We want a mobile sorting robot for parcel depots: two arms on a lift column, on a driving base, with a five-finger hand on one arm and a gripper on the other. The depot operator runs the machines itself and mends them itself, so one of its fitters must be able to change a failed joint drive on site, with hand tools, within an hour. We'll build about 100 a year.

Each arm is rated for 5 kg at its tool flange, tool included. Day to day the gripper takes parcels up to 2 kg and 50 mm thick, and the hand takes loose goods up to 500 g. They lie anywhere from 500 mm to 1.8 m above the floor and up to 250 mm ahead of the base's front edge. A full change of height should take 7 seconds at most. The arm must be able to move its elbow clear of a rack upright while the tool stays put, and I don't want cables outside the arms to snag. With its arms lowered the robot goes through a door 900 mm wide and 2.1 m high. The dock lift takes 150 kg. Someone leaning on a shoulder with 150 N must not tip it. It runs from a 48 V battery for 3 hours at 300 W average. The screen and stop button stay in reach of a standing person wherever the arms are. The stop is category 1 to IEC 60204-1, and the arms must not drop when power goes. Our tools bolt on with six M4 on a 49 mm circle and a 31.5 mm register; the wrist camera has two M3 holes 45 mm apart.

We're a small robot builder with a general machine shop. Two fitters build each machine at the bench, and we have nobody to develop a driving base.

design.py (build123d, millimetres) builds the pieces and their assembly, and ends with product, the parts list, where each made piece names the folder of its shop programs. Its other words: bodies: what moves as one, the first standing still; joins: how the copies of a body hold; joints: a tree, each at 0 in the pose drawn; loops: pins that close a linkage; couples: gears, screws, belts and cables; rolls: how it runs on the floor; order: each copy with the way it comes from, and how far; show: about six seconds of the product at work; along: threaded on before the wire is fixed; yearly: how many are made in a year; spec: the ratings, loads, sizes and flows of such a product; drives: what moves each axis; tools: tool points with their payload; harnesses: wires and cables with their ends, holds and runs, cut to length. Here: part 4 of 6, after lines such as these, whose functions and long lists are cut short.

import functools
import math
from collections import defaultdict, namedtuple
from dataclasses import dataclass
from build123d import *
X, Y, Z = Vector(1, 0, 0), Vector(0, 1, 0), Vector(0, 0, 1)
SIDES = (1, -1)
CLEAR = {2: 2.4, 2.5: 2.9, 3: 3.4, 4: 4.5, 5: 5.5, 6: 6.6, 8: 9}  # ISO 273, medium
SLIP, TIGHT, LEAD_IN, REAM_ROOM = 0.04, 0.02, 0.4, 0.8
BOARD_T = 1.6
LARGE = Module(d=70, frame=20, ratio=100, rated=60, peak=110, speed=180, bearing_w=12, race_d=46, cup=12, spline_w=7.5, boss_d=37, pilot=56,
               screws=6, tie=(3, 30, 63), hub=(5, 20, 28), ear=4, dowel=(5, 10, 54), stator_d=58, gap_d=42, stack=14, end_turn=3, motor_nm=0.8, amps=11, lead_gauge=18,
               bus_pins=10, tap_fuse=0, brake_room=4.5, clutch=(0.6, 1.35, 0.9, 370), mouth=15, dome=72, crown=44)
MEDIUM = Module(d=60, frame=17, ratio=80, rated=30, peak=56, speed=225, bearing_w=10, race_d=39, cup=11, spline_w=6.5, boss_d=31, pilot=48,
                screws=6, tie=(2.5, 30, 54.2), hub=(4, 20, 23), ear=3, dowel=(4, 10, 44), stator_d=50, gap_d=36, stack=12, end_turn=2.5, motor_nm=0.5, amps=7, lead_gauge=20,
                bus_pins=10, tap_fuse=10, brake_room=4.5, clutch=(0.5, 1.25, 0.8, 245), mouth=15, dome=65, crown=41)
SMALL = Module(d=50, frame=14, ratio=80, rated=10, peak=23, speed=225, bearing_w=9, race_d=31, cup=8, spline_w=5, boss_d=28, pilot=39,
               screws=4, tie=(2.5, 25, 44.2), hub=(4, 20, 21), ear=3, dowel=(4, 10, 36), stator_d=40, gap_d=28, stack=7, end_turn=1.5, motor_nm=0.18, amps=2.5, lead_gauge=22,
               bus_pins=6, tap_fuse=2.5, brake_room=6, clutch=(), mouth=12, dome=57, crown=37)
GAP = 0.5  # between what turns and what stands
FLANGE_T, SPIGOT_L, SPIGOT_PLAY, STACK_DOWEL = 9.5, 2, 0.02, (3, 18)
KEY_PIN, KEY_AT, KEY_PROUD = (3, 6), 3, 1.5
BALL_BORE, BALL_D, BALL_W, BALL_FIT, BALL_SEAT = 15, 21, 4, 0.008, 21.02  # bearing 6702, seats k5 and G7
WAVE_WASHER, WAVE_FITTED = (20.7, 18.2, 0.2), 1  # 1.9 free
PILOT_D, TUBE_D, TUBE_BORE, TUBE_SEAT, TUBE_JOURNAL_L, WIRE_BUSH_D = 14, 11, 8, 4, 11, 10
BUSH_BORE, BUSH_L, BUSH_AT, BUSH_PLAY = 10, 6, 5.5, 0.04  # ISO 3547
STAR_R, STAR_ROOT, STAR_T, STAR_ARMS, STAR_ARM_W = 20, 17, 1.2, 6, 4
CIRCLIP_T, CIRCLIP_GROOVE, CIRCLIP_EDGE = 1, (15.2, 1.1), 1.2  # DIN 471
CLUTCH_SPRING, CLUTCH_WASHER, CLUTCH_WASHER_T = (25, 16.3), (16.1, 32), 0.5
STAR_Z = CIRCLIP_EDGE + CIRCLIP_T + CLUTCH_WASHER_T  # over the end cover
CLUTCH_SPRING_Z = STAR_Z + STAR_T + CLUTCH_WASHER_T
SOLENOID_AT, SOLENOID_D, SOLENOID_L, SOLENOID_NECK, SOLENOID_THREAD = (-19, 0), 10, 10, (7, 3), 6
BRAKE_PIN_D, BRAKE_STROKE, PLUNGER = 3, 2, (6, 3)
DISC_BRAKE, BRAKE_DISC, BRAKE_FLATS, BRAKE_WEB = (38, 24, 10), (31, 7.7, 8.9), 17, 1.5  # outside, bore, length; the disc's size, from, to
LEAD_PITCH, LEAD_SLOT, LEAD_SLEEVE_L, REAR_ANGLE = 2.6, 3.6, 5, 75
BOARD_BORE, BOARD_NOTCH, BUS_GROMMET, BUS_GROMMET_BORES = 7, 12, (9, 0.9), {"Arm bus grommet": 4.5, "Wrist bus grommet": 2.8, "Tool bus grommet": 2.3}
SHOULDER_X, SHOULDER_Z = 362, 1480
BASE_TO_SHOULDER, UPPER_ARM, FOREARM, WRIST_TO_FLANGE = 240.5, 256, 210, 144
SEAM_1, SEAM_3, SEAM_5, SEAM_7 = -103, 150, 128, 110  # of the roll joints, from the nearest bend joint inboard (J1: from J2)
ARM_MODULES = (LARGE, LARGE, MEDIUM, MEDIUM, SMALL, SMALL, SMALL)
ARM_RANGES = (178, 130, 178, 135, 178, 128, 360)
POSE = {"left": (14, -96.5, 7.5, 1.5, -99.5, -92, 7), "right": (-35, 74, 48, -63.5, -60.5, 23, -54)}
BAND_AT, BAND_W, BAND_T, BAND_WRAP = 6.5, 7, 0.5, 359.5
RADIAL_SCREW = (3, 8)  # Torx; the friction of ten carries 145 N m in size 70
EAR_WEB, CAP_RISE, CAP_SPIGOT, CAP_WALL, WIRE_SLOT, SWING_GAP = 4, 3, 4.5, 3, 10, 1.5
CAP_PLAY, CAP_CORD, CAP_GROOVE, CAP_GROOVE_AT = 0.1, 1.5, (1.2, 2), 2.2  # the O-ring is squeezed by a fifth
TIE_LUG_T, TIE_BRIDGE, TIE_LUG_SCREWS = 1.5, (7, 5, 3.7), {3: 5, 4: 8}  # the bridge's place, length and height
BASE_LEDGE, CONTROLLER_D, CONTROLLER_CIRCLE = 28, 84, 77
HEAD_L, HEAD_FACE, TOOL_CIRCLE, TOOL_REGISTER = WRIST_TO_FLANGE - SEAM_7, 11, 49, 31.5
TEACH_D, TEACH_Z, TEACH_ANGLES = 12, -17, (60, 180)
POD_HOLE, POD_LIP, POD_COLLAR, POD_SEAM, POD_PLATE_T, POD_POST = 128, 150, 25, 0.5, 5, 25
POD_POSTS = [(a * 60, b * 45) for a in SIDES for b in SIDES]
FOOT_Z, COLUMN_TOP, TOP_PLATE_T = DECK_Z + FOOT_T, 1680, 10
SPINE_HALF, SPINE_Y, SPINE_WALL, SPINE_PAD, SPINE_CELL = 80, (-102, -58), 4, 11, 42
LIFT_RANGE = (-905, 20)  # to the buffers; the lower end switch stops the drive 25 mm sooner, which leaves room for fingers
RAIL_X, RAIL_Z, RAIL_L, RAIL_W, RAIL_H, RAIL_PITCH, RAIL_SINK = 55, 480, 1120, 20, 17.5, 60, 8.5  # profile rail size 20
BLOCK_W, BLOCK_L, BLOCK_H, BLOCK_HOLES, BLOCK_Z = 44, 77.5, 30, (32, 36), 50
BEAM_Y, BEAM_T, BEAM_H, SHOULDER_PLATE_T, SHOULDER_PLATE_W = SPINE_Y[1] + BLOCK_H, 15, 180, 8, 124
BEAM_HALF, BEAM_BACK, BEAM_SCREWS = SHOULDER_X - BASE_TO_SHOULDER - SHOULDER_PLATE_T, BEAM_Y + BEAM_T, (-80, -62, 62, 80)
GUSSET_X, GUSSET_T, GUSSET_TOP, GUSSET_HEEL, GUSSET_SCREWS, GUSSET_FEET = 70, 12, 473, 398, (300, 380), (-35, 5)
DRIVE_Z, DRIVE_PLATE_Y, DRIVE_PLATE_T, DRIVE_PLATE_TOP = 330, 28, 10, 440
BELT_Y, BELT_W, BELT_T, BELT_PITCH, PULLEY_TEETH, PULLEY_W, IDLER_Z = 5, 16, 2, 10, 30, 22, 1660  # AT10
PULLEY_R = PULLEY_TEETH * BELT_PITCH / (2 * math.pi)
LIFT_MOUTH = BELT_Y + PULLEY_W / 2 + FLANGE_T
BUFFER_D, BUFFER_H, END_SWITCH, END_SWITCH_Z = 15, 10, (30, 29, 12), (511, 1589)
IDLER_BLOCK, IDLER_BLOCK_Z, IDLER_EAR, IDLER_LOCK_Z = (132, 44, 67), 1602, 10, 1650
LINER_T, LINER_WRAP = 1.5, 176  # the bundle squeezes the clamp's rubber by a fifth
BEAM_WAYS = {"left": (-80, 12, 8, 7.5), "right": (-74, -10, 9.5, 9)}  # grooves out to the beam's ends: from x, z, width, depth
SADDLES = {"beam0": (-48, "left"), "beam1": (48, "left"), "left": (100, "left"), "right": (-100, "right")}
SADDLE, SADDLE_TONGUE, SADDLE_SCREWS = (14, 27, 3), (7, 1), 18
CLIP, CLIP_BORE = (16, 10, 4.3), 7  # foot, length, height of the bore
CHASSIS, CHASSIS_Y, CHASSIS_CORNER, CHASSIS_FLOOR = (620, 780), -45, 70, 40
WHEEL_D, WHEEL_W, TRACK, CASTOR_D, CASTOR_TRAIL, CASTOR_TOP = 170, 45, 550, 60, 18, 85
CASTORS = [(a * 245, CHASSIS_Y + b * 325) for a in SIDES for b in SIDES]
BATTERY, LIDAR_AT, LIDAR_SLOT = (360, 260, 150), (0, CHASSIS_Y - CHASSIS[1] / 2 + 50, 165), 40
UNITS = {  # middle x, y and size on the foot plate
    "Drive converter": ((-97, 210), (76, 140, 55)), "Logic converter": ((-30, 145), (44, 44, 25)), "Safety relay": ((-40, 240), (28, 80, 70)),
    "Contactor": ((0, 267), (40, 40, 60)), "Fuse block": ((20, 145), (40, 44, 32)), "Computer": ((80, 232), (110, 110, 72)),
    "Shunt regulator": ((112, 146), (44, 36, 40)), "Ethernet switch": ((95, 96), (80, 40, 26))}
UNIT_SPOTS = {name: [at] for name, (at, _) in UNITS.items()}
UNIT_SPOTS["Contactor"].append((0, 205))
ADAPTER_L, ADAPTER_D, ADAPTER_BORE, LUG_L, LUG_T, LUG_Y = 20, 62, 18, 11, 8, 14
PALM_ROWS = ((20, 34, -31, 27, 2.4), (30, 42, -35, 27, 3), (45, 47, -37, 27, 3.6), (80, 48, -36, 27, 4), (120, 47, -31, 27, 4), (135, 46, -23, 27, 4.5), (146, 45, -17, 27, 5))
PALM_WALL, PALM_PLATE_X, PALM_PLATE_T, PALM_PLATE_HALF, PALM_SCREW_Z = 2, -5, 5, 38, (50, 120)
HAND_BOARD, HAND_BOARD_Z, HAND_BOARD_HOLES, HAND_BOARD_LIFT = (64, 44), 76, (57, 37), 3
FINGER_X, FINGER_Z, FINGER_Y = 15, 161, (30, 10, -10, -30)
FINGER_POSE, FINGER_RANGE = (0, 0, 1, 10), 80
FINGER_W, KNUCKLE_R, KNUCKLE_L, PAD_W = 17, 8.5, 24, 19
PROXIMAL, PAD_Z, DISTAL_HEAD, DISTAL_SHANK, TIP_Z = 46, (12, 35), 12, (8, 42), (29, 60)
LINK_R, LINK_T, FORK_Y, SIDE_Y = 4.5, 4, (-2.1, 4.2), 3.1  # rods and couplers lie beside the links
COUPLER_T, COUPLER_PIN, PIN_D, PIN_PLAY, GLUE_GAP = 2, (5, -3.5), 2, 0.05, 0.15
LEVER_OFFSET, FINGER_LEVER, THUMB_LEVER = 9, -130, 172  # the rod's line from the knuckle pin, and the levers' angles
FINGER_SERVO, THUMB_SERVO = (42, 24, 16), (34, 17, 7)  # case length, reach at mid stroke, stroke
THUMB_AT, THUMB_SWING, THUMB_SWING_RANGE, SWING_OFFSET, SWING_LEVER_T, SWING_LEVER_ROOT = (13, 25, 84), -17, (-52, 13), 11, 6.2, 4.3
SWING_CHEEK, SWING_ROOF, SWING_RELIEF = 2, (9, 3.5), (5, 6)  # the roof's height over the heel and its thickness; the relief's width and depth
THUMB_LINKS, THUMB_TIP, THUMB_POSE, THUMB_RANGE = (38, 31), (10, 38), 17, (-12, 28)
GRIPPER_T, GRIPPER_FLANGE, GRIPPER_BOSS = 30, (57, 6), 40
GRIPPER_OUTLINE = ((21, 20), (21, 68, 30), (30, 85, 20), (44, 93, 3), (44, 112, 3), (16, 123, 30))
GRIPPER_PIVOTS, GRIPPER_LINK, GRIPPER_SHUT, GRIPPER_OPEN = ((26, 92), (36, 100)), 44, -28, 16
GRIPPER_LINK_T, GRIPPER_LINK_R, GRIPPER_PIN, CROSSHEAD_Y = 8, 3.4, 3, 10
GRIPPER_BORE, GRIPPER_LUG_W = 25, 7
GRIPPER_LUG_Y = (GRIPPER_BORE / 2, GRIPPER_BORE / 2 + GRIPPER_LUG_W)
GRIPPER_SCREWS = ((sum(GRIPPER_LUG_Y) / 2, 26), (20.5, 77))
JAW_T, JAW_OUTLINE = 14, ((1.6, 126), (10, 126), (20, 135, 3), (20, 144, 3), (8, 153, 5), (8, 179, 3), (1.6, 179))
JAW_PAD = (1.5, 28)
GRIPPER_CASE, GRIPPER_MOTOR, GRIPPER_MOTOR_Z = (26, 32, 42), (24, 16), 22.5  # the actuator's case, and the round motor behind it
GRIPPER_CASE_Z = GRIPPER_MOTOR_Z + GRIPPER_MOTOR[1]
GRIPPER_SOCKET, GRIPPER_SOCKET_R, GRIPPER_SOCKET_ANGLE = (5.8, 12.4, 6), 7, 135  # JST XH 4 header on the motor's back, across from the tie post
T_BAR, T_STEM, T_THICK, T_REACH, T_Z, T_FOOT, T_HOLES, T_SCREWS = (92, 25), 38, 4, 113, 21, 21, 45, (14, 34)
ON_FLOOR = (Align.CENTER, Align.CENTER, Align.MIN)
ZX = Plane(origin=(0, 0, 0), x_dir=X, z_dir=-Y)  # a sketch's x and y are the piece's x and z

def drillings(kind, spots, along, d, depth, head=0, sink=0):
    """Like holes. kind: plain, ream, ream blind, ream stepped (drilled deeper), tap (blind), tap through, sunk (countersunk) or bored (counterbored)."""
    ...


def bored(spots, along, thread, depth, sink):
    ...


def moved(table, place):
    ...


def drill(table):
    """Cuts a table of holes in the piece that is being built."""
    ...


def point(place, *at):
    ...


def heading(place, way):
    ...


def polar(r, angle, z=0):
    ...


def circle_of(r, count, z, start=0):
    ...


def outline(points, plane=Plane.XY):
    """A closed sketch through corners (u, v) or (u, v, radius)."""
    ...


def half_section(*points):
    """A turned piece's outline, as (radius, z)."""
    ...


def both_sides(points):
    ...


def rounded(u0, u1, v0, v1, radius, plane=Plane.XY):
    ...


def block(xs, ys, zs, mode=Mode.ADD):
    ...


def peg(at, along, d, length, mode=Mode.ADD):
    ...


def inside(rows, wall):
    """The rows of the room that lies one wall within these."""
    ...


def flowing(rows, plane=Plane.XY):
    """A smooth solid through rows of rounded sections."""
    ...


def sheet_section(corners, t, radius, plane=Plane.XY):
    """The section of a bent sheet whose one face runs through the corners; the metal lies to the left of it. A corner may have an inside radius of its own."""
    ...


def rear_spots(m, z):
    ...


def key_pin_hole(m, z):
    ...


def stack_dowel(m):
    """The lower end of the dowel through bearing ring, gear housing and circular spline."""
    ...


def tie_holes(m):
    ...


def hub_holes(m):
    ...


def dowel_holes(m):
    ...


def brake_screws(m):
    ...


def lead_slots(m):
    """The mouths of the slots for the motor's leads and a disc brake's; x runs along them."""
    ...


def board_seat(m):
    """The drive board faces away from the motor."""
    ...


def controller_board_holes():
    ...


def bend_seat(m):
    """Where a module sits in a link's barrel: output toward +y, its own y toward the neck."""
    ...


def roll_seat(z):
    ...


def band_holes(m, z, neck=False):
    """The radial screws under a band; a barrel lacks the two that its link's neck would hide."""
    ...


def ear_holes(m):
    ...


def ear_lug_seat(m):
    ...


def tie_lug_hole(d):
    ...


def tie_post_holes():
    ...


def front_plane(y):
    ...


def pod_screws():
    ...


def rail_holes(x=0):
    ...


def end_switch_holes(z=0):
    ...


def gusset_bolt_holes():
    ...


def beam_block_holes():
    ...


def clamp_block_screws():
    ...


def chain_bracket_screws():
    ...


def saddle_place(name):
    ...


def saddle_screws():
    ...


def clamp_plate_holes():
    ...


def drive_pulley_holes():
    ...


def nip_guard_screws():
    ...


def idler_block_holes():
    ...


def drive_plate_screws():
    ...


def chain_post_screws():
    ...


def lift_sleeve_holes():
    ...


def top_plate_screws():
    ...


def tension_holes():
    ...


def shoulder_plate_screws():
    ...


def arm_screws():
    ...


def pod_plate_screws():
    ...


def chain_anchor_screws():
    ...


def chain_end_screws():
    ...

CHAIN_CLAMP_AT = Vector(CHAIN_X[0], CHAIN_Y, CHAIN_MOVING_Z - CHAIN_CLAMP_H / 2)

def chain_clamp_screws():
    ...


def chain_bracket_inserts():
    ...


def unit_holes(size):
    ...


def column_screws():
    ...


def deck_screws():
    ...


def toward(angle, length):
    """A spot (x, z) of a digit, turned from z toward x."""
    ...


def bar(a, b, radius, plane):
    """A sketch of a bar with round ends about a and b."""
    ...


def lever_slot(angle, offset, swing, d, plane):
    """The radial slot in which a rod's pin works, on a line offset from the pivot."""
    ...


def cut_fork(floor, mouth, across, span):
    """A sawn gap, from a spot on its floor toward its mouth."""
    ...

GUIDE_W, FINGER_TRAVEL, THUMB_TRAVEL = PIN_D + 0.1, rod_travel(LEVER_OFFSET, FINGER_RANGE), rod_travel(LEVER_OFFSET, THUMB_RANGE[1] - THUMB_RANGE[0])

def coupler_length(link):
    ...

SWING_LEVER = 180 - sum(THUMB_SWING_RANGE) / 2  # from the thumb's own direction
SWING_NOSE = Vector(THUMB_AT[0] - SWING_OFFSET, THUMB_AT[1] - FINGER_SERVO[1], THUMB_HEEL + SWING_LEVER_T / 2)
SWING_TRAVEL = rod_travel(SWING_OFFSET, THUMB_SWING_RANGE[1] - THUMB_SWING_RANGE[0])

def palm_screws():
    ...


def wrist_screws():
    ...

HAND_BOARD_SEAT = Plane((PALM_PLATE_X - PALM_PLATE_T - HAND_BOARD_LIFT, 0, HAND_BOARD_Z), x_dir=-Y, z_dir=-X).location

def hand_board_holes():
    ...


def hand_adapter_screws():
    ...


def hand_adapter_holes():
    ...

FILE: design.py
def register(bore=ADAPTER_BORE):
    r = (TOOL_REGISTER - SLIP) / 2
    return [(bore / 2, -2), (r - LEAD_IN, -2), (r, LEAD_IN - 2), (r, 0)]


def make_hand_adapter():
    with BuildPart() as adapter:
        revolve(half_section(*register(), (SMALL.skin, 0), (ADAPTER_D / 2, 4), (ADAPTER_D / 2, ADAPTER_L), (ADAPTER_BORE / 2, ADAPTER_L)), Axis.Z)
        for s in SIDES:
            block((PALM_PLATE_X, PALM_PLATE_X + LUG_T), (s * (LUG_Y - 4), s * (LUG_Y + 4)), (ADAPTER_L, ADAPTER_L + LUG_L))
        drill(hand_adapter_holes())
    return adapter.part


def palm_shell_screws(s):
    return bored([(PALM_PLATE_X - PALM_PLATE_T / 2, s * (PALM_PLATE_HALF + 12), z) for z in PALM_SCREW_Z], -Y * s, 2, 12, 7)


@functools.cache
def palm_shell():
    plane, (x, y, z) = Plane((0, 0, 0), x_dir=-Y, z_dir=Z), THUMB_AT
    room = inside(PALM_ROWS, PALM_WALL)
    with BuildPart() as shell:
        add(flowing(PALM_ROWS, plane))
        add(flowing([(room[0][0] - 1, *room[0][1:]), *room[1:-1], (room[-1][0] + 1, *room[-1][1:])], plane), mode=Mode.SUBTRACT)
        for s in SIDES:
            for h in palm_shell_screws(s):
                peg(h.at + h.along * 12, -h.along, 8, 8.2)
            drill(palm_shell_screws(s))
        block((PALM_PLATE_X - PALM_PLATE_T - GAP, 40), (-PALM_PLATE_HALF - 1.2, PALM_PLATE_HALF + 1.2), (FINGER_Z - KNUCKLE_L - GAP, FINGER_Z), Mode.SUBTRACT)
        extrude(rounded(y - 30, y + 19, z - 18, z + 22, 6, Plane.YZ.offset(x)), 30, X, mode=Mode.SUBTRACT)
    return shell.part


def make_palm_shell():
    with BuildPart() as shell:
        add(palm_shell())
        split(bisect_by=ZX.offset(-THUMB_AT[1]))
    return shell.part


def make_palm_side_shell():
    with BuildPart() as shell:
        add(palm_shell())
        split(bisect_by=ZX.offset(-THUMB_AT[1] - 0.3), keep=Keep.BOTTOM)
    return shell.part


# ---------------------------------------------------------------- gripper
def gripper_adapter_screws():
    return drillings("plain", circle_of(TOOL_CIRCLE / 2, 6, GRIPPER_FLANGE[1]), -Z, CLEAR[4], GRIPPER_FLANGE[1])


def gripper_adapter_holes():
    y, z = GRIPPER_SCREWS[0]
    return gripper_adapter_screws() + drillings("plain", [(LUG_T / 2, s * y, z) for s in SIDES], -X, CLEAR[3], LUG_T)


def make_gripper_adapter():
    d, t = GRIPPER_FLANGE
    with BuildPart() as adapter:
        revolve(half_section(*register(GRIPPER_BORE), (d / 2, 0), (d / 2, t), (GRIPPER_BOSS / 2, t), (GRIPPER_BOSS / 2, ADAPTER_L), (GRIPPER_BORE / 2, ADAPTER_L)), Axis.Z)
        for s in SIDES:
            block((-LUG_T / 2, LUG_T / 2), [s * y for y in GRIPPER_LUG_Y], (ADAPTER_L, ADAPTER_L + LUG_L))
        drill(gripper_adapter_holes())
    return adapter.part


def gripper_half_screws():
    return bored([(GRIPPER_T / 2, y, z) for y, z in GRIPPER_SCREWS], -X, 3, GRIPPER_T / 2, 3.5)


def gripper_half_holes():
    t = GRIPPER_T / 2
    return (gripper_half_screws() + drillings("tap through", [(t, -y, z) for y, z in GRIPPER_SCREWS], -X, 3, t)
            + drillings("tap", [(t, s * T_SCREWS[0], T_SCREWS[1]) for s in SIDES], -X, 3, 7)
            + drillings("ream", [(t, s * y, z) for s in SIDES for y, z in GRIPPER_PIVOTS], -X, GRIPPER_PIN, t))


def make_gripper_half():
    """Two alike close round the adapter's lugs, the actuator and the links. The shoulders at both ends of the actuator's case take its thrust."""
    (t, w, length), z, r = GRIPPER_CASE, GRIPPER_CASE_Z, GRIPPER_BORE / 2
    floor = t / 2 + 0.08
    with BuildPart() as half:
        extrude(outline(both_sides(GRIPPER_OUTLINE), Plane.YZ), GRIPPER_T / 2, X)
        for y, z0, z1, depth in ((50, 82, 130, GRIPPER_LINK_T / 2 + 0.1), (15, 76, 106, 7.5), (w / 2 + 0.08, z - 0.08, z + length + 0.08, floor),
                                 (GRIPPER_LUG_Y[1] + 0.1, 10, ADAPTER_L + LUG_L + 3, LUG_T / 2), (r, 10, z + 5, 5), (r - 1, 10, z + 5, floor)):
            extrude(rounded(-y, y, z0, z1, 2.5, Plane.YZ), depth, X, mode=Mode.SUBTRACT)
        drill(gripper_half_holes())
    return half.part


def gripper_link_holes():
    return drillings("ream", [(GRIPPER_LINK_T / 2, 0, z) for z in (0, GRIPPER_LINK)], -X, GRIPPER_PIN + PIN_PLAY, GRIPPER_LINK_T)


def make_gripper_link():
    with BuildPart() as link:
        extrude(bar((0, 0), (0, GRIPPER_LINK), GRIPPER_LINK_R, Plane.YZ), GRIPPER_LINK_T / 2, both=True)
        drill(gripper_link_holes())
    return link.part


CRANK_LEVER, CRANK_OFFSET = -90 - (GRIPPER_SHUT + GRIPPER_OPEN) / 2, GRIPPER_PIVOTS[0][0] - CROSSHEAD_Y


def make_gripper_crank():
    with BuildPart() as link:
        extrude(bar((0, 0), (0, GRIPPER_LINK), GRIPPER_LINK_R, Plane.YZ), GRIPPER_LINK_T / 2, both=True)
        extrude(bar((0, 0), toward(CRANK_LEVER, CRANK_OFFSET + 1.6), 4.2, Plane.YZ), GRIPPER_LINK_T / 2, both=True)
        extrude(lever_slot(CRANK_LEVER, CRANK_OFFSET, GRIPPER_OPEN - GRIPPER_SHUT, GRIPPER_PIN, Plane.YZ), GRIPPER_LINK_T, both=True, mode=Mode.SUBTRACT)
        drill(gripper_link_holes())
    return link.part


def jaw_pins():
    dy, dz = toward(GRIPPER_SHUT, GRIPPER_LINK)
    return [Vector(0, y + dy, z + dz) for y, z in GRIPPER_PIVOTS]


def jaw_holes():
    return drillings("ream", [p + X * JAW_T / 2 for p in jaw_pins()], -X, GRIPPER_PIN, JAW_T)


JAW_FORK = (Vector(0, 10, jaw_pins()[1].Z + 5), -Z, X, (-GRIPPER_LINK_T / 2 - 0.1, GRIPPER_LINK_T / 2 + 0.1))


def make_gripper_jaw():
    with BuildPart() as jaw:
        extrude(outline(JAW_OUTLINE, Plane.YZ), JAW_T / 2, both=True)
        cut_fork(*JAW_FORK)
        drill(jaw_holes())
    return jaw.part


def make_jaw_pad():
    (face, tip), (t, length) = JAW_OUTLINE[-1], JAW_PAD
    with BuildPart() as pad:
        extrude(rounded(-JAW_T / 2, JAW_T / 2, tip - length, tip, 1, front_plane(face)), t, -Y)
    return pad.part


GRIPPER_SOCKET_MOUTH = Plane(polar(GRIPPER_SOCKET_R, GRIPPER_SOCKET_ANGLE, GRIPPER_MOTOR_Z - GRIPPER_SOCKET[2]), polar(1, GRIPPER_SOCKET_ANGLE), Z)


def make_gripper_actuator():
    """A flat brushless motor with its encoder, behind a case that holds planetary gear, thrust bearing, ball screw and drive board."""
    (t, w, length), z, (across, along, high) = GRIPPER_CASE, GRIPPER_CASE_Z, GRIPPER_SOCKET
    with BuildPart() as case:
        extrude(rounded(-w / 2, w / 2, z, z + length, 3, Plane.YZ), t / 2, both=True)
        peg((0, 0, GRIPPER_MOTOR_Z), Z, *GRIPPER_MOTOR)
        with Locations(GRIPPER_SOCKET_MOUTH):
            Box(across, along, high, align=ON_FLOOR)
            Box(across - 1.6, along - 1.6, high - 1, align=ON_FLOOR, mode=Mode.SUBTRACT)
        peg((0, 0, z + length), -Z, 6.06, 3, Mode.SUBTRACT)
        peg((0, 0, z + length - 2), -Z, 10.06, 17.2, Mode.SUBTRACT)
    return case.part


def make_gripper_rod():
    """With its forked crosshead, whose two pins lie at z = 0."""
    nut = GRIPPER_CASE_Z + GRIPPER_CASE[2] - GRIPPER_PIVOTS[0][1] - 8.6
    with BuildPart() as rod:
        extrude(rounded(-CROSSHEAD_Y - 3.5, CROSSHEAD_Y + 3.5, -4, 3.5, 2, Plane.YZ), JAW_T / 2, both=True)
        for s in SIDES:
            block((-GRIPPER_LINK_T / 2 - 0.1, GRIPPER_LINK_T / 2 + 0.1), (s * 3.5, s * 20), (-10, 10), Mode.SUBTRACT)
        peg((0, 0, 0), -Z, 6, -nut)
        peg((0, 0, nut), -Z, 10, 4)
        drill(drillings("ream", [(JAW_T / 2, s * CROSSHEAD_Y, 0) for s in SIDES], -X, GRIPPER_PIN, JAW_T))
    return rod.part


CAMERA_PLATE_PATH = [(-T_REACH - T_BAR[1] / 2, T_Z), (-GRIPPER_T / 2, T_Z), (-GRIPPER_T / 2, T_Z + T_FOOT)]


def camera_plate_screws():
    return drillings("plain", [(-GRIPPER_T / 2 - T_THICK, s * T_SCREWS[0], T_SCREWS[1]) for s in SIDES], X, CLEAR[3], T_THICK)


def make_camera_plate():
    """Takes a wrist depth camera by two M3 holes."""
    with BuildPart() as plate:
        extrude(sheet_section(CAMERA_PLATE_PATH, T_THICK, T_THICK, ZX), T_BAR[0], both=True)
        with BuildSketch():
            with Locations((-T_REACH, 0)):
                SlotOverall(*T_BAR, 90)
            Rectangle(T_REACH, T_STEM, align=(Align.MAX, Align.CENTER))
            with Locations([(-T_REACH, s * T_HOLES / 2) for s in SIDES]):
                Circle(CLEAR[3] / 2, mode=Mode.SUBTRACT)
        extrude(amount=T_Z + T_FOOT, mode=Mode.INTERSECT)
        drill(camera_plate_screws())
    return plate.part


# ---------------------------------------------------------------- where each copy stands, what holds it, and when it goes in
PLACES, BODIES = defaultdict(list), defaultdict(list, frame=[])
JOINS, JOINTS, LOOPS, COUPLES, DRIVES, TOOLS, HARNESSES = [], [], [], [], [], [], []
HERE = Location()


def xyz(v):
    return [round(c, 12) for c in Vector(v)]


def facing(at, way):
    return Plane(Vector(at), z_dir=Vector(way)).location


class Bench:
    """Steps of assembly. Places and ways are given in the bench's frame."""

    def __init__(self, frame=HERE, body="frame", steps=None):
        self.frame, self.body, self.steps = frame, body, [] if steps is None else steps

    def at(self, place=HERE, body=None):
        """The same steps, going on in another frame or on another body."""
        return Bench(self.frame * place, body or self.body, self.steps)

    def aside(self, place=HERE, body=None):
        """A bench for a group that is built apart."""
        return Bench(self.frame * place, body or self.body)

    def copy(self, piece, place=HERE, body=None):
        PLACES[piece].append(self.frame * place)
        name = f"{piece}-{len(PLACES[piece])}"
        BODIES[body or self.body].append(name)
        return name

    def step(self, copies, way=None, travel=40, **more):
        self.steps.append({"put": list(copies), **({"from": xyz(heading(self.frame, way)), "travel": travel} if way else {}), **more})

    def put(self, piece, place=HERE, way=None, travel=40, body=None, **joins):
        """One copy in a step of its own, with its joins, such as glue=other."""
        name = self.copy(piece, place, body)
        self.step([name], way, travel)
        JOINS.extend([name, other, how] for how, other in joins.items())
        return name

    def fit(self, name, group, way=None, travel=40, **more):
        self.steps.append({"group": name, "steps": group.steps})
        self.step(["@" + name], way, travel, **more)

    def screws(self, kind, d, length, table):
        """A screw in each hole of a table; those that come from one side share a step."""
        sides = defaultdict(list)
        for h in table:
            sides[tuple(round(c, 6) for c in -h.along)].append(self.copy(f"{kind} screw M{d}x{length}", facing(h.at + h.along * h.sink, -h.along)))
        for way, copies in sides.items():
            self.step(copies, Vector(way), length + 20)

    def spot(self, *at):
        return xyz(point(self.frame, *at))

    def way(self, way):
        return xyz(heading(self.frame, way))

    def joint(self, name, on, at=(0, 0, 0), axis=Z, span=None, kind="hinge", moves=None, **more):
        JOINTS.append({"name": name, "type": kind, "on": on, "moves": moves or name, "at": self.spot(at), "axis": self.way(axis), **({"range": list(span)} if span else {}), **more})

    def loop(self, first, second, at, axis, slot=None):
        LOOPS.append({"between": [first, second], "at": self.spot(at), "axis": self.way(axis), **({"type": "slot", "along": self.way(slot)} if slot else {})})


Cartridge = namedtuple("Cartridge", "name module bench board stator rotor brake grommet last")


def put_key_pin(bench, m, side, holder):
    [h] = key_pin_hole(m, side * KEY_AT)
    bench.put("Pin {}x{}".format(*KEY_PIN), facing(h.at + h.along * h.depth, -h.along), -h.along, 20, press=holder)


def build_module(bench, m, name, output, angle=0, grommet=None, keyed=False):
    """One joint cartridge on its own bench: motor first, then gearing and output, then output encoder ring and board. keyed: its link sits on the flange's rim, not on dowels in its face."""
    fast, turned = name + " rotor", bench.at(Rot(0, 0, angle), output)

    def ball_bearing(on, z, way):
        """Pressed on the shaft by its inner ring. Gives the outer ring."""
        rings = [on.copy("Rotor bearing outer ring", Pos(0, 0, z), bench.body), on.copy("Rotor bearing inner ring", Pos(0, 0, z), fast)]
        on.step(rings, way)
        JOINS.append([rings[1], shaft, "press"])
        return rings[0]

    housing = bench.put(f"Motor housing {m.d}")
    bench.put("Shaft seal", Pos(0, 0, m.nose_z), Z, press=housing)
    stator = bench.put(f"Stator {m.d}", way=-Z, glue=housing)
    spindle = bench.aside(body=fast)
    shaft = spindle.put(f"Rotor shaft {m.d}")
    spindle.put("Tube bush", Pos(0, 0, m.board_z + BUSH_AT), -Z, press=shaft)
    JOINS.append([ball_bearing(spindle, m.motor_z, Z), housing, "glue"])  # the fixed bearing; the rear one slides against its wave washer
    rotor = spindle.put(f"Rotor {m.d}", way=-Z, glue=shaft)
    if m.pin_brake:
        spring = spindle.put(f"Disc spring {m.d}", Pos(0, 0, m.cover_z + CLUTCH_SPRING_Z), -Z)
        clutch = spindle.aside(Pos(0, 0, m.cover_z + STAR_Z), name + " star")
        star = clutch.put("Brake star")
        washers = [clutch.put("Friction washer", Pos(0, 0, z), way, glue=star) for z, way in ((STAR_T, Z), (-CLUTCH_WASHER_T, -Z))]
        spindle.fit(name + " clutch", clutch, -Z)
        spindle.joint(name + " star", fast, holds_by=[spring, washers[0]])  # a slip clutch: it gives only when the brake's pin strikes
        spindle.put("Circlip", Pos(0, 0, m.cover_z + CIRCLIP_EDGE), -Z, snap=shaft)
    bench.fit(name + " spindle", spindle, -Z, 60)
    if not m.pin_brake:
        brake, disc = (bench.copy(piece, Pos(0, 0, m.floor_z + BRAKE_WEB), body) for piece, body in (("Brake coil", None), ("Brake disc", fast)))
        bench.step([brake, disc], -Z)
    ball_bearing(bench, m.cover_z, -Z)
    back = bench.aside()
    cover = back.put(f"End cover {m.d}")
    for slot in lead_slots(m):
        back.put("Lead grommet", slot.offset(m.web - GAP * m.pin_brake - LEAD_SLEEVE_L).location, -Z, press=cover)
    back.put("Wave washer", Pos(0, 0, m.cover_z - BALL_W - WAVE_FITTED), Z)
    bench.fit(name + " back", back, -Z)
    if not m.pin_brake:
        bench.screws("Sunk", 2, 6, brake_screws(m))
    bench.put("Motor encoder ring", Pos(0, 0, m.board_z), -Z, body=fast, glue=shaft)
    if m.pin_brake:
        solenoid = bench.at(Pos(*SOLENOID_AT, m.floor_z))
        brake, pin = solenoid.copy("Brake solenoid"), solenoid.copy("Brake pin", body=name + " brake pin")
        solenoid.step([brake, pin], -Z)
        solenoid.joint(name + " brake pin", bench.body, span=(0, BRAKE_STROKE), kind="slide", holds_by=[brake, pin])
    gears = [bench.copy(f"Wave generator {m.d}", body=fast), turned.copy(f"Flexspline {m.d}"), bench.copy(f"Circular spline {m.d}")]
    bench.step(gears, Z)
    JOINS.append([gears[0], shaft, "press"])
    ring = bench.put(f"Gear housing {m.d}", way=Z)
    bench.put("Pin {}x{}".format(*STACK_DOWEL), Pos(stack_dowel(m)), Z, press=ring)
    bearing = [bench.copy(f"Output bearing outer ring {m.d}"), turned.copy(f"Output bearing inner ring {m.d}")]
    bench.step(bearing, Z)
    bench.screws("Cap", *m.tie[:2], tie_holes(m))
    put_key_pin(bench, m, -1, bearing[0])
    out = turned.aside()
    flange = out.put(f"Output flange {m.d}")
    if keyed:
        put_key_pin(out, m, 1, flange)
    else:
        for h in dowel_holes(m):
            out.put("Pin {}x{}".format(*m.dowel), Pos(h.at - Z * h.depth), Z, 20, press=flange)
    tube = out.put(f"Cable tube {m.d}", way=-Z, glue=flange)
    if grommet:
        out.put("Wire bush", Pos(0, 0, TUBE_SEAT), Z, press=flange)
    bench.fit(name + " output", out, Z, 90)
    turned.screws("Cap", *m.hub[:2], hub_holes(m))
    turned.put("Output encoder ring", Pos(0, 0, m.board_z), -Z, glue=tube)
    card = bench.aside(board_seat(m)) if grommet else bench.at(board_seat(m))
    board = card.put(f"Drive board {m.d}", way=Z)
    if grommet:
        grommet = card.put(grommet, way=Z, press=board)
        bench.fit(name + " board", card, -Z)
    bench.screws("Cap", 2, 16, drillings("plain", rear_spots(m, m.board_z - BOARD_T), Z, 2, 0))
    bench.joint(fast, bench.body)
    return Cartridge(name, m, bench, board, stator, rotor, brake, grommet, bench.steps[-1]["put"][0]), gears[:2]


def build_arm_joint(bench, side, k, seat, on, moves):
    """Slides joint k's cartridge into its seat, and screws it in under a band."""
    m, name, angle = ARM_MODULES[k], f"{side} J{k + 1}", POSE[side][k]
    turn = 180 * (name == "right J1")  # the right arm's base is mounted the other way up
    held = bench.at(seat * Rot(0, 0, turn), on)
    held.joint(name, on, span=(-ARM_RANGES[k] - angle, ARM_RANGES[k] - angle), moves=moves)
    unit, gears = build_module(held.aside(), m, name, moves, angle - turn, list(BUS_GROMMET_BORES)[k // 3], keyed=k % 2 == 0)
    held.fit(name, unit.bench, Z, 100)
    held.screws("Torx", *RADIAL_SCREW, band_holes(m, -BAND_AT, neck=k % 2))
    COUPLES.append({"follows": name + " rotor", "drive": name, "ratio": -m.ratio, "between": gears, "unit": True})
    DRIVES.append({"joint": name, "by": [unit.stator, unit.rotor], "rated": m.rated, "peak": m.peak, "speed": m.speed, "brake": True})
    return unit


def arm_frames(side):
    """The shoulder's frame, then each link's; z runs along the link, y along its bend joint."""
    s = 1 if side == "left" else -1
    frames = [Plane((s * SHOULDER_X, 0, SHOULDER_Z), x_dir=Z, z_dir=X * s).location]
    for k, (angle, ahead) in enumerate(zip(POSE[side], (0, 0, UPPER_ARM, 0, FOREARM, 0, WRIST_TO_FLANGE))):
        frames.append(frames[-1] * (Rot(0, angle, 0) if k % 2 else Pos(0, 0, ahead) * Rot(0, 0, angle)))
    return frames


LINKS = ("Shoulder link", "Upper arm", "Elbow link", "Forearm", "Wrist link", "Hand tube", "Tool head")
SEATS = (roll_seat(SEAM_1), bend_seat(LARGE), roll_seat(SEAM_3), bend_seat(MEDIUM), roll_seat(SEAM_5), bend_seat(SMALL), roll_seat(SEAM_7))
CONTROLLER_SEAT = Pos(0, 0, BASE_LEDGE) * Rot(0, 180, 0)
Arm = namedtuple("Arm", "side frames controller units links lugs buttons tool")


def wrap_band(bench, m, z, link):
    band = bench.copy(f"Band {m.d}", Pos(0, 0, z))
    bench.step([band], in_place="wound")
    JOINS.append([band, link, "glue"])


def screw_on_lug(bench, d):
    """Gives a tie lug and its frame."""
    lug = bench.put(f"Tie lug M{d}", way=Z)
    bench.screws("Button", d, TIE_LUG_SCREWS[d], tie_lug_hole(d))
    return lug, bench


def screw_on_post(bench):
    """Gives a tie post and its frame."""
    post = bench.put("Tie post", way=Z)
    bench.screws("Button", SMALL.ear, TIE_LUG_SCREWS[SMALL.ear], tie_post_holes())
    return post, bench

def build_arm(bench, side):
    frames, s = arm_frames(side), 1 if side == "left" else -1
    bodies = ["carriage"] + [f"{side} {link.lower()}" for link in LINKS]
    plate = bench.at(Plane((s * BEAM_HALF, 0, SHOULDER_Z), x_dir=Z * s, z_dir=X * s).location, "carriage")
    foot = plate.aside(Pos(0, 0, SHOULDER_PLATE_T))
    links = [foot.put("Arm base")]
    controller = foot.put("Controller board", CONTROLLER_SEAT, -Z)
    foot.screws("Cap", 2.5, 6, moved(controller_board_holes()[:3], CONTROLLER_SEAT))
    mount = Bench(plate.frame, "carriage", foot.steps)
    mount.put("Shoulder plate", way=-Z)
    mount.screws("Sunk", 5, 16, arm_screws())
    plate.fit(side + " arm base", foot, Z)
    plate.screws("Cap", 6, 20, shoulder_plate_screws())
    plate.step([plate.copy("Pod post", Pos(u, v, SHOULDER_PLATE_T)) for u, v in POD_POSTS], Z)
    pod = plate.at(Pos(0, 0, SHOULDER_PLATE_T + POD_POST))
    pod.put("Pod plate", way=Z, travel=130)
    pod.screws("Button", 5, 12, pod_plate_screws())
    pod.put("Pod", Pos(0, 0, -GAP), Z, 130)
    pod.screws("Cap", 4, 30, moved(pod_screws(), Pos(0, 0, -GAP)))
    units, lugs = [], []
    for k, (m, piece) in enumerate(zip(ARM_MODULES, LINKS)):
        units.append(build_arm_joint(bench, side, k, frames[k] * SEATS[k], bodies[k], bodies[k + 1]))
        wrap_band(bench.at(frames[k] * SEATS[k], bodies[k]), m, -BAND_AT, links[-1])
        link = bench.at(frames[k + 1], bodies[k + 1])
        flange = bench.at(frames[k] * SEATS[k] * Rot(0, 0, POSE[side][k]), bodies[k + 1])
        if k % 2:
            links.append(link.put(piece, way=Y))
            link.screws("Sems", m.ear, 2 * m.ear + EAR_WEB, ear_holes(m))
            lugs.append(screw_on_lug(link.at(ear_lug_seat(m)), 3))
        else:
            hole = 90 - 180 / m.screws
            face = flange.at(Pos(0, 0, FLANGE_T) * Rot(0, 0, hole + 90))
            lugs.append(screw_on_post(face) if piece == "Tool head" else screw_on_lug(face.at(Pos(0, -m.ear_r)), m.ear))
            links.append(link.put(piece, way=Z, travel=60))
            flange.screws("Torx", *RADIAL_SCREW, band_holes(m, BAND_AT))
            wrap_band(flange, m, BAND_AT, links[-1])
    for k in (1, 3, 5):
        m = ARM_MODULES[k]
        ear = bench.at(frames[k + 1] * SEATS[k] * Pos(0, 0, m.crown - CAP_RISE - m.mouth), bodies[k + 1])
        lid = ear.aside()
        cap = lid.put(f"Cap {m.d}")
        JOINS.append([lid.put(f"Cap seal {m.d}", Pos(0, 0, -CAP_GROOVE_AT), -Z, press=cap), links[k + 1], "press"])  # squeezed rubber, pried out by hand
        ear.fit(f"{side} J{k + 1} cap", lid, Z)
    buttons = [link.put("Teach button", facing(polar(SMALL.skin, a, TEACH_Z), polar(1, a)), polar(1, a), glue=links[-1]) for a in TEACH_ANGLES]
    TOOLS.append({"on": links[-1], "at": link.spot(0, 0, 0), "payload_kg": 5})
    return Arm(side, frames, controller, units, links, lugs, buttons, link)


def follow(link, angle):
    """A crossed four-bar: the coupler's angle and the next joint's bend, for a link bent by this angle."""
    a, joint, r = Vector(*COUPLER_PIN), Vector(*toward(angle, link)), math.hypot(*COUPLER_PIN)
    span, length = (joint - a).length, coupler_length(link)
    slant = math.degrees(math.atan2((joint - a).X, (joint - a).Y) - math.acos((span ** 2 + length ** 2 - r ** 2) / (2 * span * length)))
    b = a + Vector(*toward(slant, length)) - joint
    return slant, math.degrees(math.atan2(b.X, b.Y) - math.atan2(-COUPLER_PIN[0], COUPLER_PIN[1])) - angle


def build_servo(bench, kind, servo, nose, out, name, travel):
    """Screws an actuator in at nose, with its eye so far out. Gives its case and its rod."""
    at = bench.at(nose)
    parts = [at.copy(f"{kind} actuator"), at.copy(f"{kind} actuator rod", Pos(0, 0, out), name)]
    at.step(parts, -Z, 50)
    at.joint(name, bench.body, kind="slide", span=(servo[1] - out - travel, servo[1] - out + travel))
    return parts


def put_pin(bench, x, z, y, length, way, holder, body):
    """A pin of a digit whose leading end stops at y."""
    return bench.put(f"Pin {PIN_D}x{length}", facing((x, y, z), way), way, 20, body, press=holder)


def build_finger(bench, name, angle):
    slant, bend = follow(PROXIMAL, angle)
    (ax, az), eye = COUPLER_PIN, -LEVER_OFFSET / math.tan(math.radians(FINGER_LEVER + angle))
    rod, tie, end = name + " rod", name + " coupler", name + " tip"
    knuckle = bench.put("Finger knuckle")
    servo = build_servo(bench, "Finger", FINGER_SERVO, Pos(-LEVER_OFFSET, SIDE_Y, -KNUCKLE_L), KNUCKLE_L + eye, rod, FINGER_TRAVEL)
    first = bench.at(Rot(0, angle, 0), name)
    link = first.put("Finger link", way=Z)
    put_pin(bench, -LEVER_OFFSET, eye, -8, 16, Y, servo[1], rod)
    put_pin(bench, 0, 0, -8, 16, Y, knuckle, None)
    first.put("Finger pad", way=Z, travel=50, glue=link)
    bench.at(Pos(ax, SIDE_Y, az) * Rot(0, slant, 0), tie).put("Finger coupler", way=Z, travel=60)
    put_pin(bench, ax, az, 2.2, 6, Y, knuckle, None)
    second = first.at(Pos(0, 0, PROXIMAL) * Rot(0, bend, 0), end)
    distal = second.put("Finger end", way=Z)
    put_pin(second, 0, 0, -8, 16, Y, distal, None)
    put_pin(second, -ax, az, 2.2, 6, Y, distal, None)
    second.put("Finger middle pad", way=Z, glue=distal)
    second.put("Fingertip pad", way=X, glue=second.put("Fingertip", way=Z, glue=distal))
    bench.joint(name, bench.body, axis=Y, span=(-angle, FINGER_RANGE - angle))
    bench.joint(tie, bench.body, (ax, SIDE_Y, az), Y)
    second.joint(end, name, axis=Y)
    second.loop(tie, end, (-ax, SIDE_Y, az), Y)
    bench.loop(name, rod, (-LEVER_OFFSET, 0, eye), Y, Z.rotate(Axis.Y, FINGER_LEVER + angle))
    DRIVES.append({"joint": name, "by": servo, "rated": 0.9, "peak": 1.25, "speed": 230})
    return servo[0]


def build_thumb(bench):
    (ax, az), angle = COUPLER_PIN, THUMB_POSE
    bench.put("Thumb bracket")
    swing = bench.at(Pos(THUMB_AT) * Rot(0, 0, THUMB_SWING), "thumb swing")
    root = swing.aside(Plane((LEVER_OFFSET, SIDE_Y, 0), x_dir=Z, z_dir=X).location)
    slant, bend = follow(THUMB_LINKS[0], angle)
    slant_2, bend_2 = follow(THUMB_LINKS[1], bend)
    first = root.at(Rot(0, angle, 0), "thumb")
    second = first.at(Pos(0, 0, THUMB_LINKS[0]) * Rot(0, bend, 0), "thumb middle")
    third = second.at(Pos(0, 0, THUMB_LINKS[1]) * Rot(0, bend_2, 0), "thumb tip")
    link = first.put("Thumb link")
    first.put("Thumb pad", way=-Z, travel=50, glue=link)
    first.at(Pos(ax, -SIDE_Y, THUMB_LINKS[0] + az) * Rot(0, slant_2, 0), "thumb outer coupler").put("Thumb outer coupler", way=-Y)
    put_pin(first, ax, THUMB_LINKS[0] + az, 1.9, 6, -Y, link, None)
    end = third.put("Thumb end", way=Y)
    put_pin(third, -ax, az, 1.9, 6, -Y, end, None)
    root.at(Pos(ax, SIDE_Y, az) * Rot(0, slant, 0), "thumb coupler").put("Thumb coupler", way=-Z, travel=60)
    middle = second.put("Thumb middle", way=-X)
    for x, z, y, length in ((0, 0, -8, 16), (0, THUMB_LINKS[1], -8, 16), (-ax, az, 2.2, 6)):
        put_pin(second, x, z, y, length, Y, middle, None)
    second.put("Thumb middle pad", way=X, glue=middle)
    third.put("Thumb tip pad", way=X, glue=third.put("Thumb tip", way=Z, glue=end))
    base = root.put("Thumb base", way=-Z)
    put_pin(root, 0, 0, -8, 16, Y, base, None)
    put_pin(root, ax, az, 2.2, 6, Y, base, None)
    swing.fit("thumb links", root, X)
    digit = Bench(root.frame, "thumb swing", bench.steps)
    eye = -LEVER_OFFSET * math.tan(math.radians(THUMB_LEVER + angle))
    swing.joint("thumb swing", bench.body, (0, 0, -THUMB_SERVO[1] - 6), span=[a - THUMB_SWING for a in THUMB_SWING_RANGE])
    bender = build_servo(digit, "Thumb", THUMB_SERVO, Pos(-THUMB_SERVO[1], SIDE_Y, -LEVER_OFFSET) * Rot(0, 90, 0), THUMB_SERVO[1] + eye, "thumb rod", THUMB_TRAVEL)
    put_pin(digit, eye, -LEVER_OFFSET, -8, 16, Y, bender[1], "thumb rod")
    lever = polar(1, THUMB_SWING + SWING_LEVER)
    across = -SWING_OFFSET * lever.Y / lever.X
    swinger = build_servo(bench, "Finger", FINGER_SERVO, Plane(SWING_NOSE, x_dir=X, z_dir=Y).location, FINGER_SERVO[1] + across, "thumb swing rod", SWING_TRAVEL)
    pin = SWING_NOSE + Y * (FINGER_SERVO[1] + across)
    bench.put(f"Pin {PIN_D}x16", Pos(pin - Z * 7), Z, body="thumb swing rod", press=swinger[1])
    root.joint("thumb", "thumb swing", axis=Y, span=[a - angle for a in THUMB_RANGE])
    root.joint("thumb coupler", "thumb swing", (ax, SIDE_Y, az), Y)
    second.joint("thumb middle", "thumb", axis=Y)
    first.joint("thumb outer coupler", "thumb", (ax, -SIDE_Y, THUMB_LINKS[0] + az), Y)
    third.joint("thumb tip", "thumb middle", axis=Y)
    second.loop("thumb coupler", "thumb middle", (-ax, SIDE_Y, az), Y)
    third.loop("thumb outer coupler", "thumb tip", (-ax, -SIDE_Y, az), Y)
    root.loop("thumb", "thumb rod", (eye, 0, -LEVER_OFFSET), Y, Z.rotate(Axis.Y, THUMB_LEVER + angle))
    bench.loop("thumb swing", "thumb swing rod", pin + Z * (SWING_LEVER_T - SWING_CHEEK) / 2, Z, lever)
    DRIVES.append({"joint": "thumb", "by": bender, "rated": 1.8, "peak": 2.4, "speed": 46})
    DRIVES.append({"joint": "thumb swing", "by": swinger, "rated": 1, "peak": 1.4, "speed": 107})
    return [bender[0], swinger[0]]


def build_hand(tool):
    tool.put("Hand adapter", way=Z)
    tool.screws("Cap", 4, 12, hand_adapter_screws())
    palm = tool.aside()
    palm.put("Palm plate")
    thumb = palm.aside()
    servos = build_thumb(thumb)
    palm.fit("thumb", thumb, X)
    for name, y, angle in zip(("index finger", "middle finger", "ring finger", "little finger"), FINGER_Y, FINGER_POSE):
        finger = palm.aside(Pos(FINGER_X, y, FINGER_Z))
        servos.append(build_finger(finger, name, angle))
        palm.fit(name, finger, Z, 70)
    palm.screws("Sunk", 2.5, 10, palm_screws())
    board = palm.at(HAND_BOARD_SEAT)
    board.step([board.copy("Board spacer", Pos(h.at.X, h.at.Y, -HAND_BOARD_LIFT)) for h in hand_board_holes()], Z)
    board.put("Hand board", way=Z)
    board.screws("Cap", 2, 8, hand_board_holes())
    tool.fit("hand", palm, Z)
    tool.screws("Cap", 4, 12, wrist_screws())
    for s, piece in ((-1, "Palm shell"), (1, "Palm side shell")):
        tool.put(piece, way=Y * s, travel=90)
        tool.screws("Cap", 2, 10, palm_shell_screws(s))
    return servos


def build_gripper(tool):
    tool.put("Gripper adapter", way=Z)
    tool.screws("Cap", 4, 12, gripper_adapter_screws())
    lever = Z.rotate(Axis.X, -CRANK_LEVER - GRIPPER_SHUT)
    eye = GRIPPER_PIVOTS[0][1] - CRANK_OFFSET * lever.Z / lever.Y
    works = tool.aside()
    drive = [works.copy("Gripper actuator"), works.copy("Gripper actuator rod", Pos(0, 0, eye), "gripper rod")]
    works.step(drive)
    works.joint("gripper rod", tool.body, (0, 0, eye), kind="slide", span=(-0.1, 2 * (GRIPPER_PIVOTS[0][1] - eye) + 0.1))
    for name, turn in (("gripper", 0), ("gripper mate", 180)):
        side = works.at(Rot(0, 0, turn))
        (crank, outer), pins = [Vector(0, y, z) for y, z in GRIPPER_PIVOTS], jaw_pins()
        side.put("Gripper crank", Pos(crank) * Rot(-GRIPPER_SHUT, 0, 0), Y, body=name)
        side.put(f"Pin {GRIPPER_PIN}x{JAW_T}", facing((-JAW_T / 2, CROSSHEAD_Y, eye), X), X, body="gripper rod", press=drive[1])
        padded = side.aside(body=name + " jaw")
        jaw = padded.put("Gripper jaw")
        padded.put("Jaw pad", way=-Y, glue=jaw)
        side.fit(name + " jaw", padded, Z)
        side.put("Gripper link", Pos(outer) * Rot(-GRIPPER_SHUT, 0, 0), Y, body=name + " link")
        for pin in pins:
            side.put(f"Pin {GRIPPER_PIN}x{JAW_T}", facing(pin - X * JAW_T / 2, X), X, body=name + " jaw", press=jaw)
        side.joint(name, tool.body, crank, -X, None if turn else (0, GRIPPER_OPEN - GRIPPER_SHUT))
        side.joint(name + " link", tool.body, outer, -X)
        side.joint(name + " jaw", name, pins[0], -X)
        side.loop(name + " link", name + " jaw", pins[1], X)
        side.loop(name, "gripper rod", (0, CROSSHEAD_Y, eye), X, lever)
    half = works.put("Gripper half", way=X)
    works.at(Rot(0, 0, 180)).put("Gripper half", way=X)
    for y, z in ((s * y, z) for s in SIDES for y, z in GRIPPER_PIVOTS):
        works.put(f"Pin {GRIPPER_PIN}x{GRIPPER_T}", facing((-GRIPPER_T / 2, y, z), X), X, press=half)
    tool.fit("gripper", works, Z)
    for turn in (0, 180):
        tool.at(Rot(0, 0, turn)).screws("Cap", 3, 25, gripper_half_screws())
    tool.put("Camera plate", way=-X)
    tool.screws("Cap", 3, 10, camera_plate_screws())
    DRIVES.append({"joint": "gripper", "by": drive, "rated": 6, "peak": 12, "speed": 44})  # of both cranks together; the drive limits the rod to 750 N
    return drive[0]


def build_chassis(bench):
    parts = [bench.copy("Chassis"), bench.copy("Battery", Pos(0, CHASSIS_Y, CHASSIS_FLOOR)), bench.copy("Lidar", Pos(LIDAR_AT))]
    wheels = []
    for name, s in (("left wheel", 1), ("right wheel", -1)):
        at = (s * TRACK / 2, CHASSIS_Y, WHEEL_D / 2)
        wheels.append([name, bench.copy("Drive wheel", facing(at, X), name)])
        bench.joint(name, "frame", at, X)
        DRIVES.append({"joint": name, "by": [parts[0], wheels[-1][1]], "rated": 15, "peak": 40, "speed": 675, "brake": True})
    for k, (x, y) in enumerate(CASTORS, 1):
        name, at = f"castor {k}", (x, y + CASTOR_TRAIL, CASTOR_D / 2)
        parts.append(bench.copy("Castor fork", Pos(x, y), name))
        wheels.append([name + " wheel", bench.copy("Castor wheel", facing(at, X), name + " wheel")])
        bench.joint(name, "frame", (x, y, CASTOR_TOP))
        bench.joint(name + " wheel", name, at, X)
    bench.step(parts + [copy for _, copy in wheels])
    return wheels


CLIPS = {}


def put_clips(bench, on, normal, along, **spots):
    """Sticks cable clips on a face, and notes them as holds."""
    for name, at in spots.items():
        CLIPS[name] = {"by": bench.copy("Cable clip", Plane(at, along, normal).location), "at": bench.spot(Vector(at) + normal * CLIP[2]), "along": bench.way(along)}
        JOINS.append([CLIPS[name]["by"], on, "glue"])
    bench.step([CLIPS[name]["by"] for name in spots], normal, 12)


def lined_half(carriage, piece, turn):
    """A bench with one half of the chain's clamp and its liner, and that half."""
    half = carriage.aside()
    jaw = half.put(piece)
    half.at(Pos(CHAIN_CLAMP_AT) * Rot(0, 0, turn)).put("Clamp liner", Rot(0, 0, 90 - LINER_WRAP / 2), -Y, glue=jaw)
    return half, jaw


def build_chain(bench, carriage):
    """The drag chain, and then what closes over its cables on the beam."""
    half, bracket = lined_half(carriage, "Chain bracket", 180)
    for h in chain_bracket_inserts():
        half.put("Insert M4", facing(h.at, -h.along), -h.along, press=bracket)
    carriage.fit("chain bracket", half, Y)
    carriage.screws("Cap", 4, 30, chain_bracket_screws())
    bench.step([bench.copy("Energy chain"), carriage.copy("Energy chain end")], Z, 22)
    bench.screws("Button", 4, 10, chain_anchor_screws())
    carriage.screws("Button", 4, 8, chain_end_screws())
    carriage.fit("chain clamp", lined_half(carriage, "Chain clamp", 0)[0], Y)
    carriage.screws("Sunk", 4, 16, chain_clamp_screws())
    for name, (_, side) in SADDLES.items():
        seat = carriage.at(saddle_place(name))
        saddle = seat.put("Cable saddle", way=Z, travel=12)
        seat.screws("Torx", *RADIAL_SCREW, saddle_screws())
        CLIPS[name] = {"by": saddle, "at": seat.spot(0, 0, -(BEAM_WAYS[side][3] + SADDLE_TONGUE[1]) / 2), "along": seat.way(X), "after": saddle}


def build_lift(bench):
    """The column's frame with its carriage and belt drive. Gives the lift's cartridge."""
    frame = bench.aside()
    frame.put("Foot plate")
    spine = frame.put("Spine", way=Z)
    frame.step([frame.copy("Gusset", Pos(s * GUSSET_X, 0)) for s in SIDES], Y)
    frame.screws("Cap", 6, 55, gusset_bolt_holes())
    frame.screws("Sunk", 6, 25, column_screws())
    bench.fit("column", frame, Z)
    bench.screws("Cap", 8, 25, deck_screws())
    carriage = bench.at(Pos(0, 0, SHOULDER_Z), "carriage")
    for s in SIDES:
        bench.put("Rail", Pos(s * RAIL_X, 0), Y)
        bench.screws("Cap", 5, 20, rail_holes(s * RAIL_X))
        for z in (-BLOCK_Z, BLOCK_Z):
            carriage.put("Rail block", Pos(s * RAIL_X, 0, z), Z, 300)
    put_clips(bench, spine, Y, Z, **{f"back{k}": (0, SPINE_Y[1], z) for k, z in enumerate((440, *range(580, 1541, 120)))}, foot=(0, SPINE_Y[1], 340))
    put_clips(bench, spine, X, Z, **{f"side{k}": (SPINE_HALF, sum(SPINE_Y) / 2, z) for k, z in enumerate(range(400, COLUMN_TOP, 138))})
    put_clips(bench, "Gusset-1", X, Y, gusset=(GUSSET_X + GUSSET_T / 2, 10, DRIVE_Z + 20))
    carriage.put("Beam", way=Y)
    carriage.screws("Cap", 5, 16, beam_block_holes())
    carriage.joint("lift", "frame", (RAIL_X, SPINE_Y[1] + RAIL_H / 2, 0), span=LIFT_RANGE, kind="slide", moves="carriage")
    bench.step([bench.copy("Buffer", Pos(s * GUSSET_X, BEAM_Y + BEAM_T / 2, GUSSET_TOP)) for s in SIDES], Z)
    for z in END_SWITCH_Z:
        bench.put("End switch", Pos(0, 0, z), Y)
        bench.screws("Cap", 3, 10, end_switch_holes(z))
    drive = bench.aside()
    seat = drive.at(Plane((0, LIFT_MOUTH, DRIVE_Z), x_dir=X, z_dir=-Y).location)
    seat.put("Lift sleeve")
    seat.joint("lift pulley", "frame")
    unit, gears = build_module(seat.aside(), LARGE, "lift", "lift pulley")
    seat.fit("lift module", unit.bench, Z, 100)
    seat.screws("Torx", *RADIAL_SCREW, band_holes(LARGE, -BAND_AT))
    drive.put("Drive plate", way=-Y)
    seat.screws("Cap", 5, 16, lift_sleeve_holes())
    wheel = seat.at(Pos(0, 0, FLANGE_T + PULLEY_W / 2), "lift pulley")
    pulley = wheel.put("Drive pulley", way=Z)
    wheel.screws("Cap", 4, 12, drive_pulley_holes())
    drive.put("Chain post", way=-Y)
    drive.screws("Button", 4, 16, chain_post_screws())
    bench.fit("lift drive", drive, Y, 80)
    bench.screws("Sunk", 6, 25, drive_plate_screws())
    slider = bench.aside()
    slider.put("Idler block")
    slider.step([slider.copy("Buffer", facing(h.at, -Z)) for h in idler_block_holes() if h.along.Z > 0], -Z)
    slider.put("Nip guard", way=Y)
    slider.screws("Sunk", 4, 12, nip_guard_screws())
    axle = facing((0, BELT_Y, IDLER_Z), Y)
    idler = [slider.copy("Idler hub", axle), slider.copy("Idler pulley", axle, "idler")]
    slider.step(idler, Y)
    slider.screws("Cap", 8, 40, drillings("plain", [(0, BELT_Y + PULLEY_W / 2 - 8, IDLER_Z)], -Y, 8, 0))
    bench.fit("idler", slider, Y)
    bench.screws("Cap", 5, 20, drillings("plain", [(s * RAIL_X, SPINE_Y[1] + IDLER_EAR, IDLER_LOCK_Z) for s in SIDES], -Y, 5, 0))
    bench.joint("idler", "frame", (0, BELT_Y, IDLER_Z), -Y)
    build_chain(bench, carriage)
    clamp = carriage.put("Belt clamp block", way=Y)
    carriage.screws("Cap", 4, 30, clamp_block_screws())
    belt = bench.copy("Lift belt")
    bench.step([belt], in_place="threaded")
    carriage.put("Belt clamp plate", way=X)
    carriage.screws("Cap", 4, 20, clamp_plate_holes())
    bench.put("Top plate", way=Z, travel=50)
    bench.screws("Sunk", 6, 25, top_plate_screws())
    bench.screws("Cap", 6, 35, tension_holes())
    bench.put("LED strip", way=-Y, glue=spine)
    COUPLES.append({"follows": "lift pulley", "drive": "lift", "between": [pulley, clamp], "belt": belt, "ratio": math.degrees(1 / PULLEY_R)})
    COUPLES.append({"follows": "idler", "drive": "lift pulley", "between": [idler[1], pulley], "belt": belt})
    COUPLES.append({"follows": "lift rotor", "drive": "lift pulley", "ratio": -LARGE.ratio, "between": gears, "unit": True})
    DRIVES.append({"joint": "lift", "by": [unit.stator, unit.rotor], "rated": 1100, "peak": 1800, "speed": 150, "brake": True})
    return unit


def build_controls(bench):
    for name, (_, size) in UNITS.items():
        for at in UNIT_SPOTS[name]:
            unit = bench.at(Pos(*at, FOOT_Z))
            unit.put(name, way=Z)
            unit.screws("Button", 4, 10, unit_holes(size))
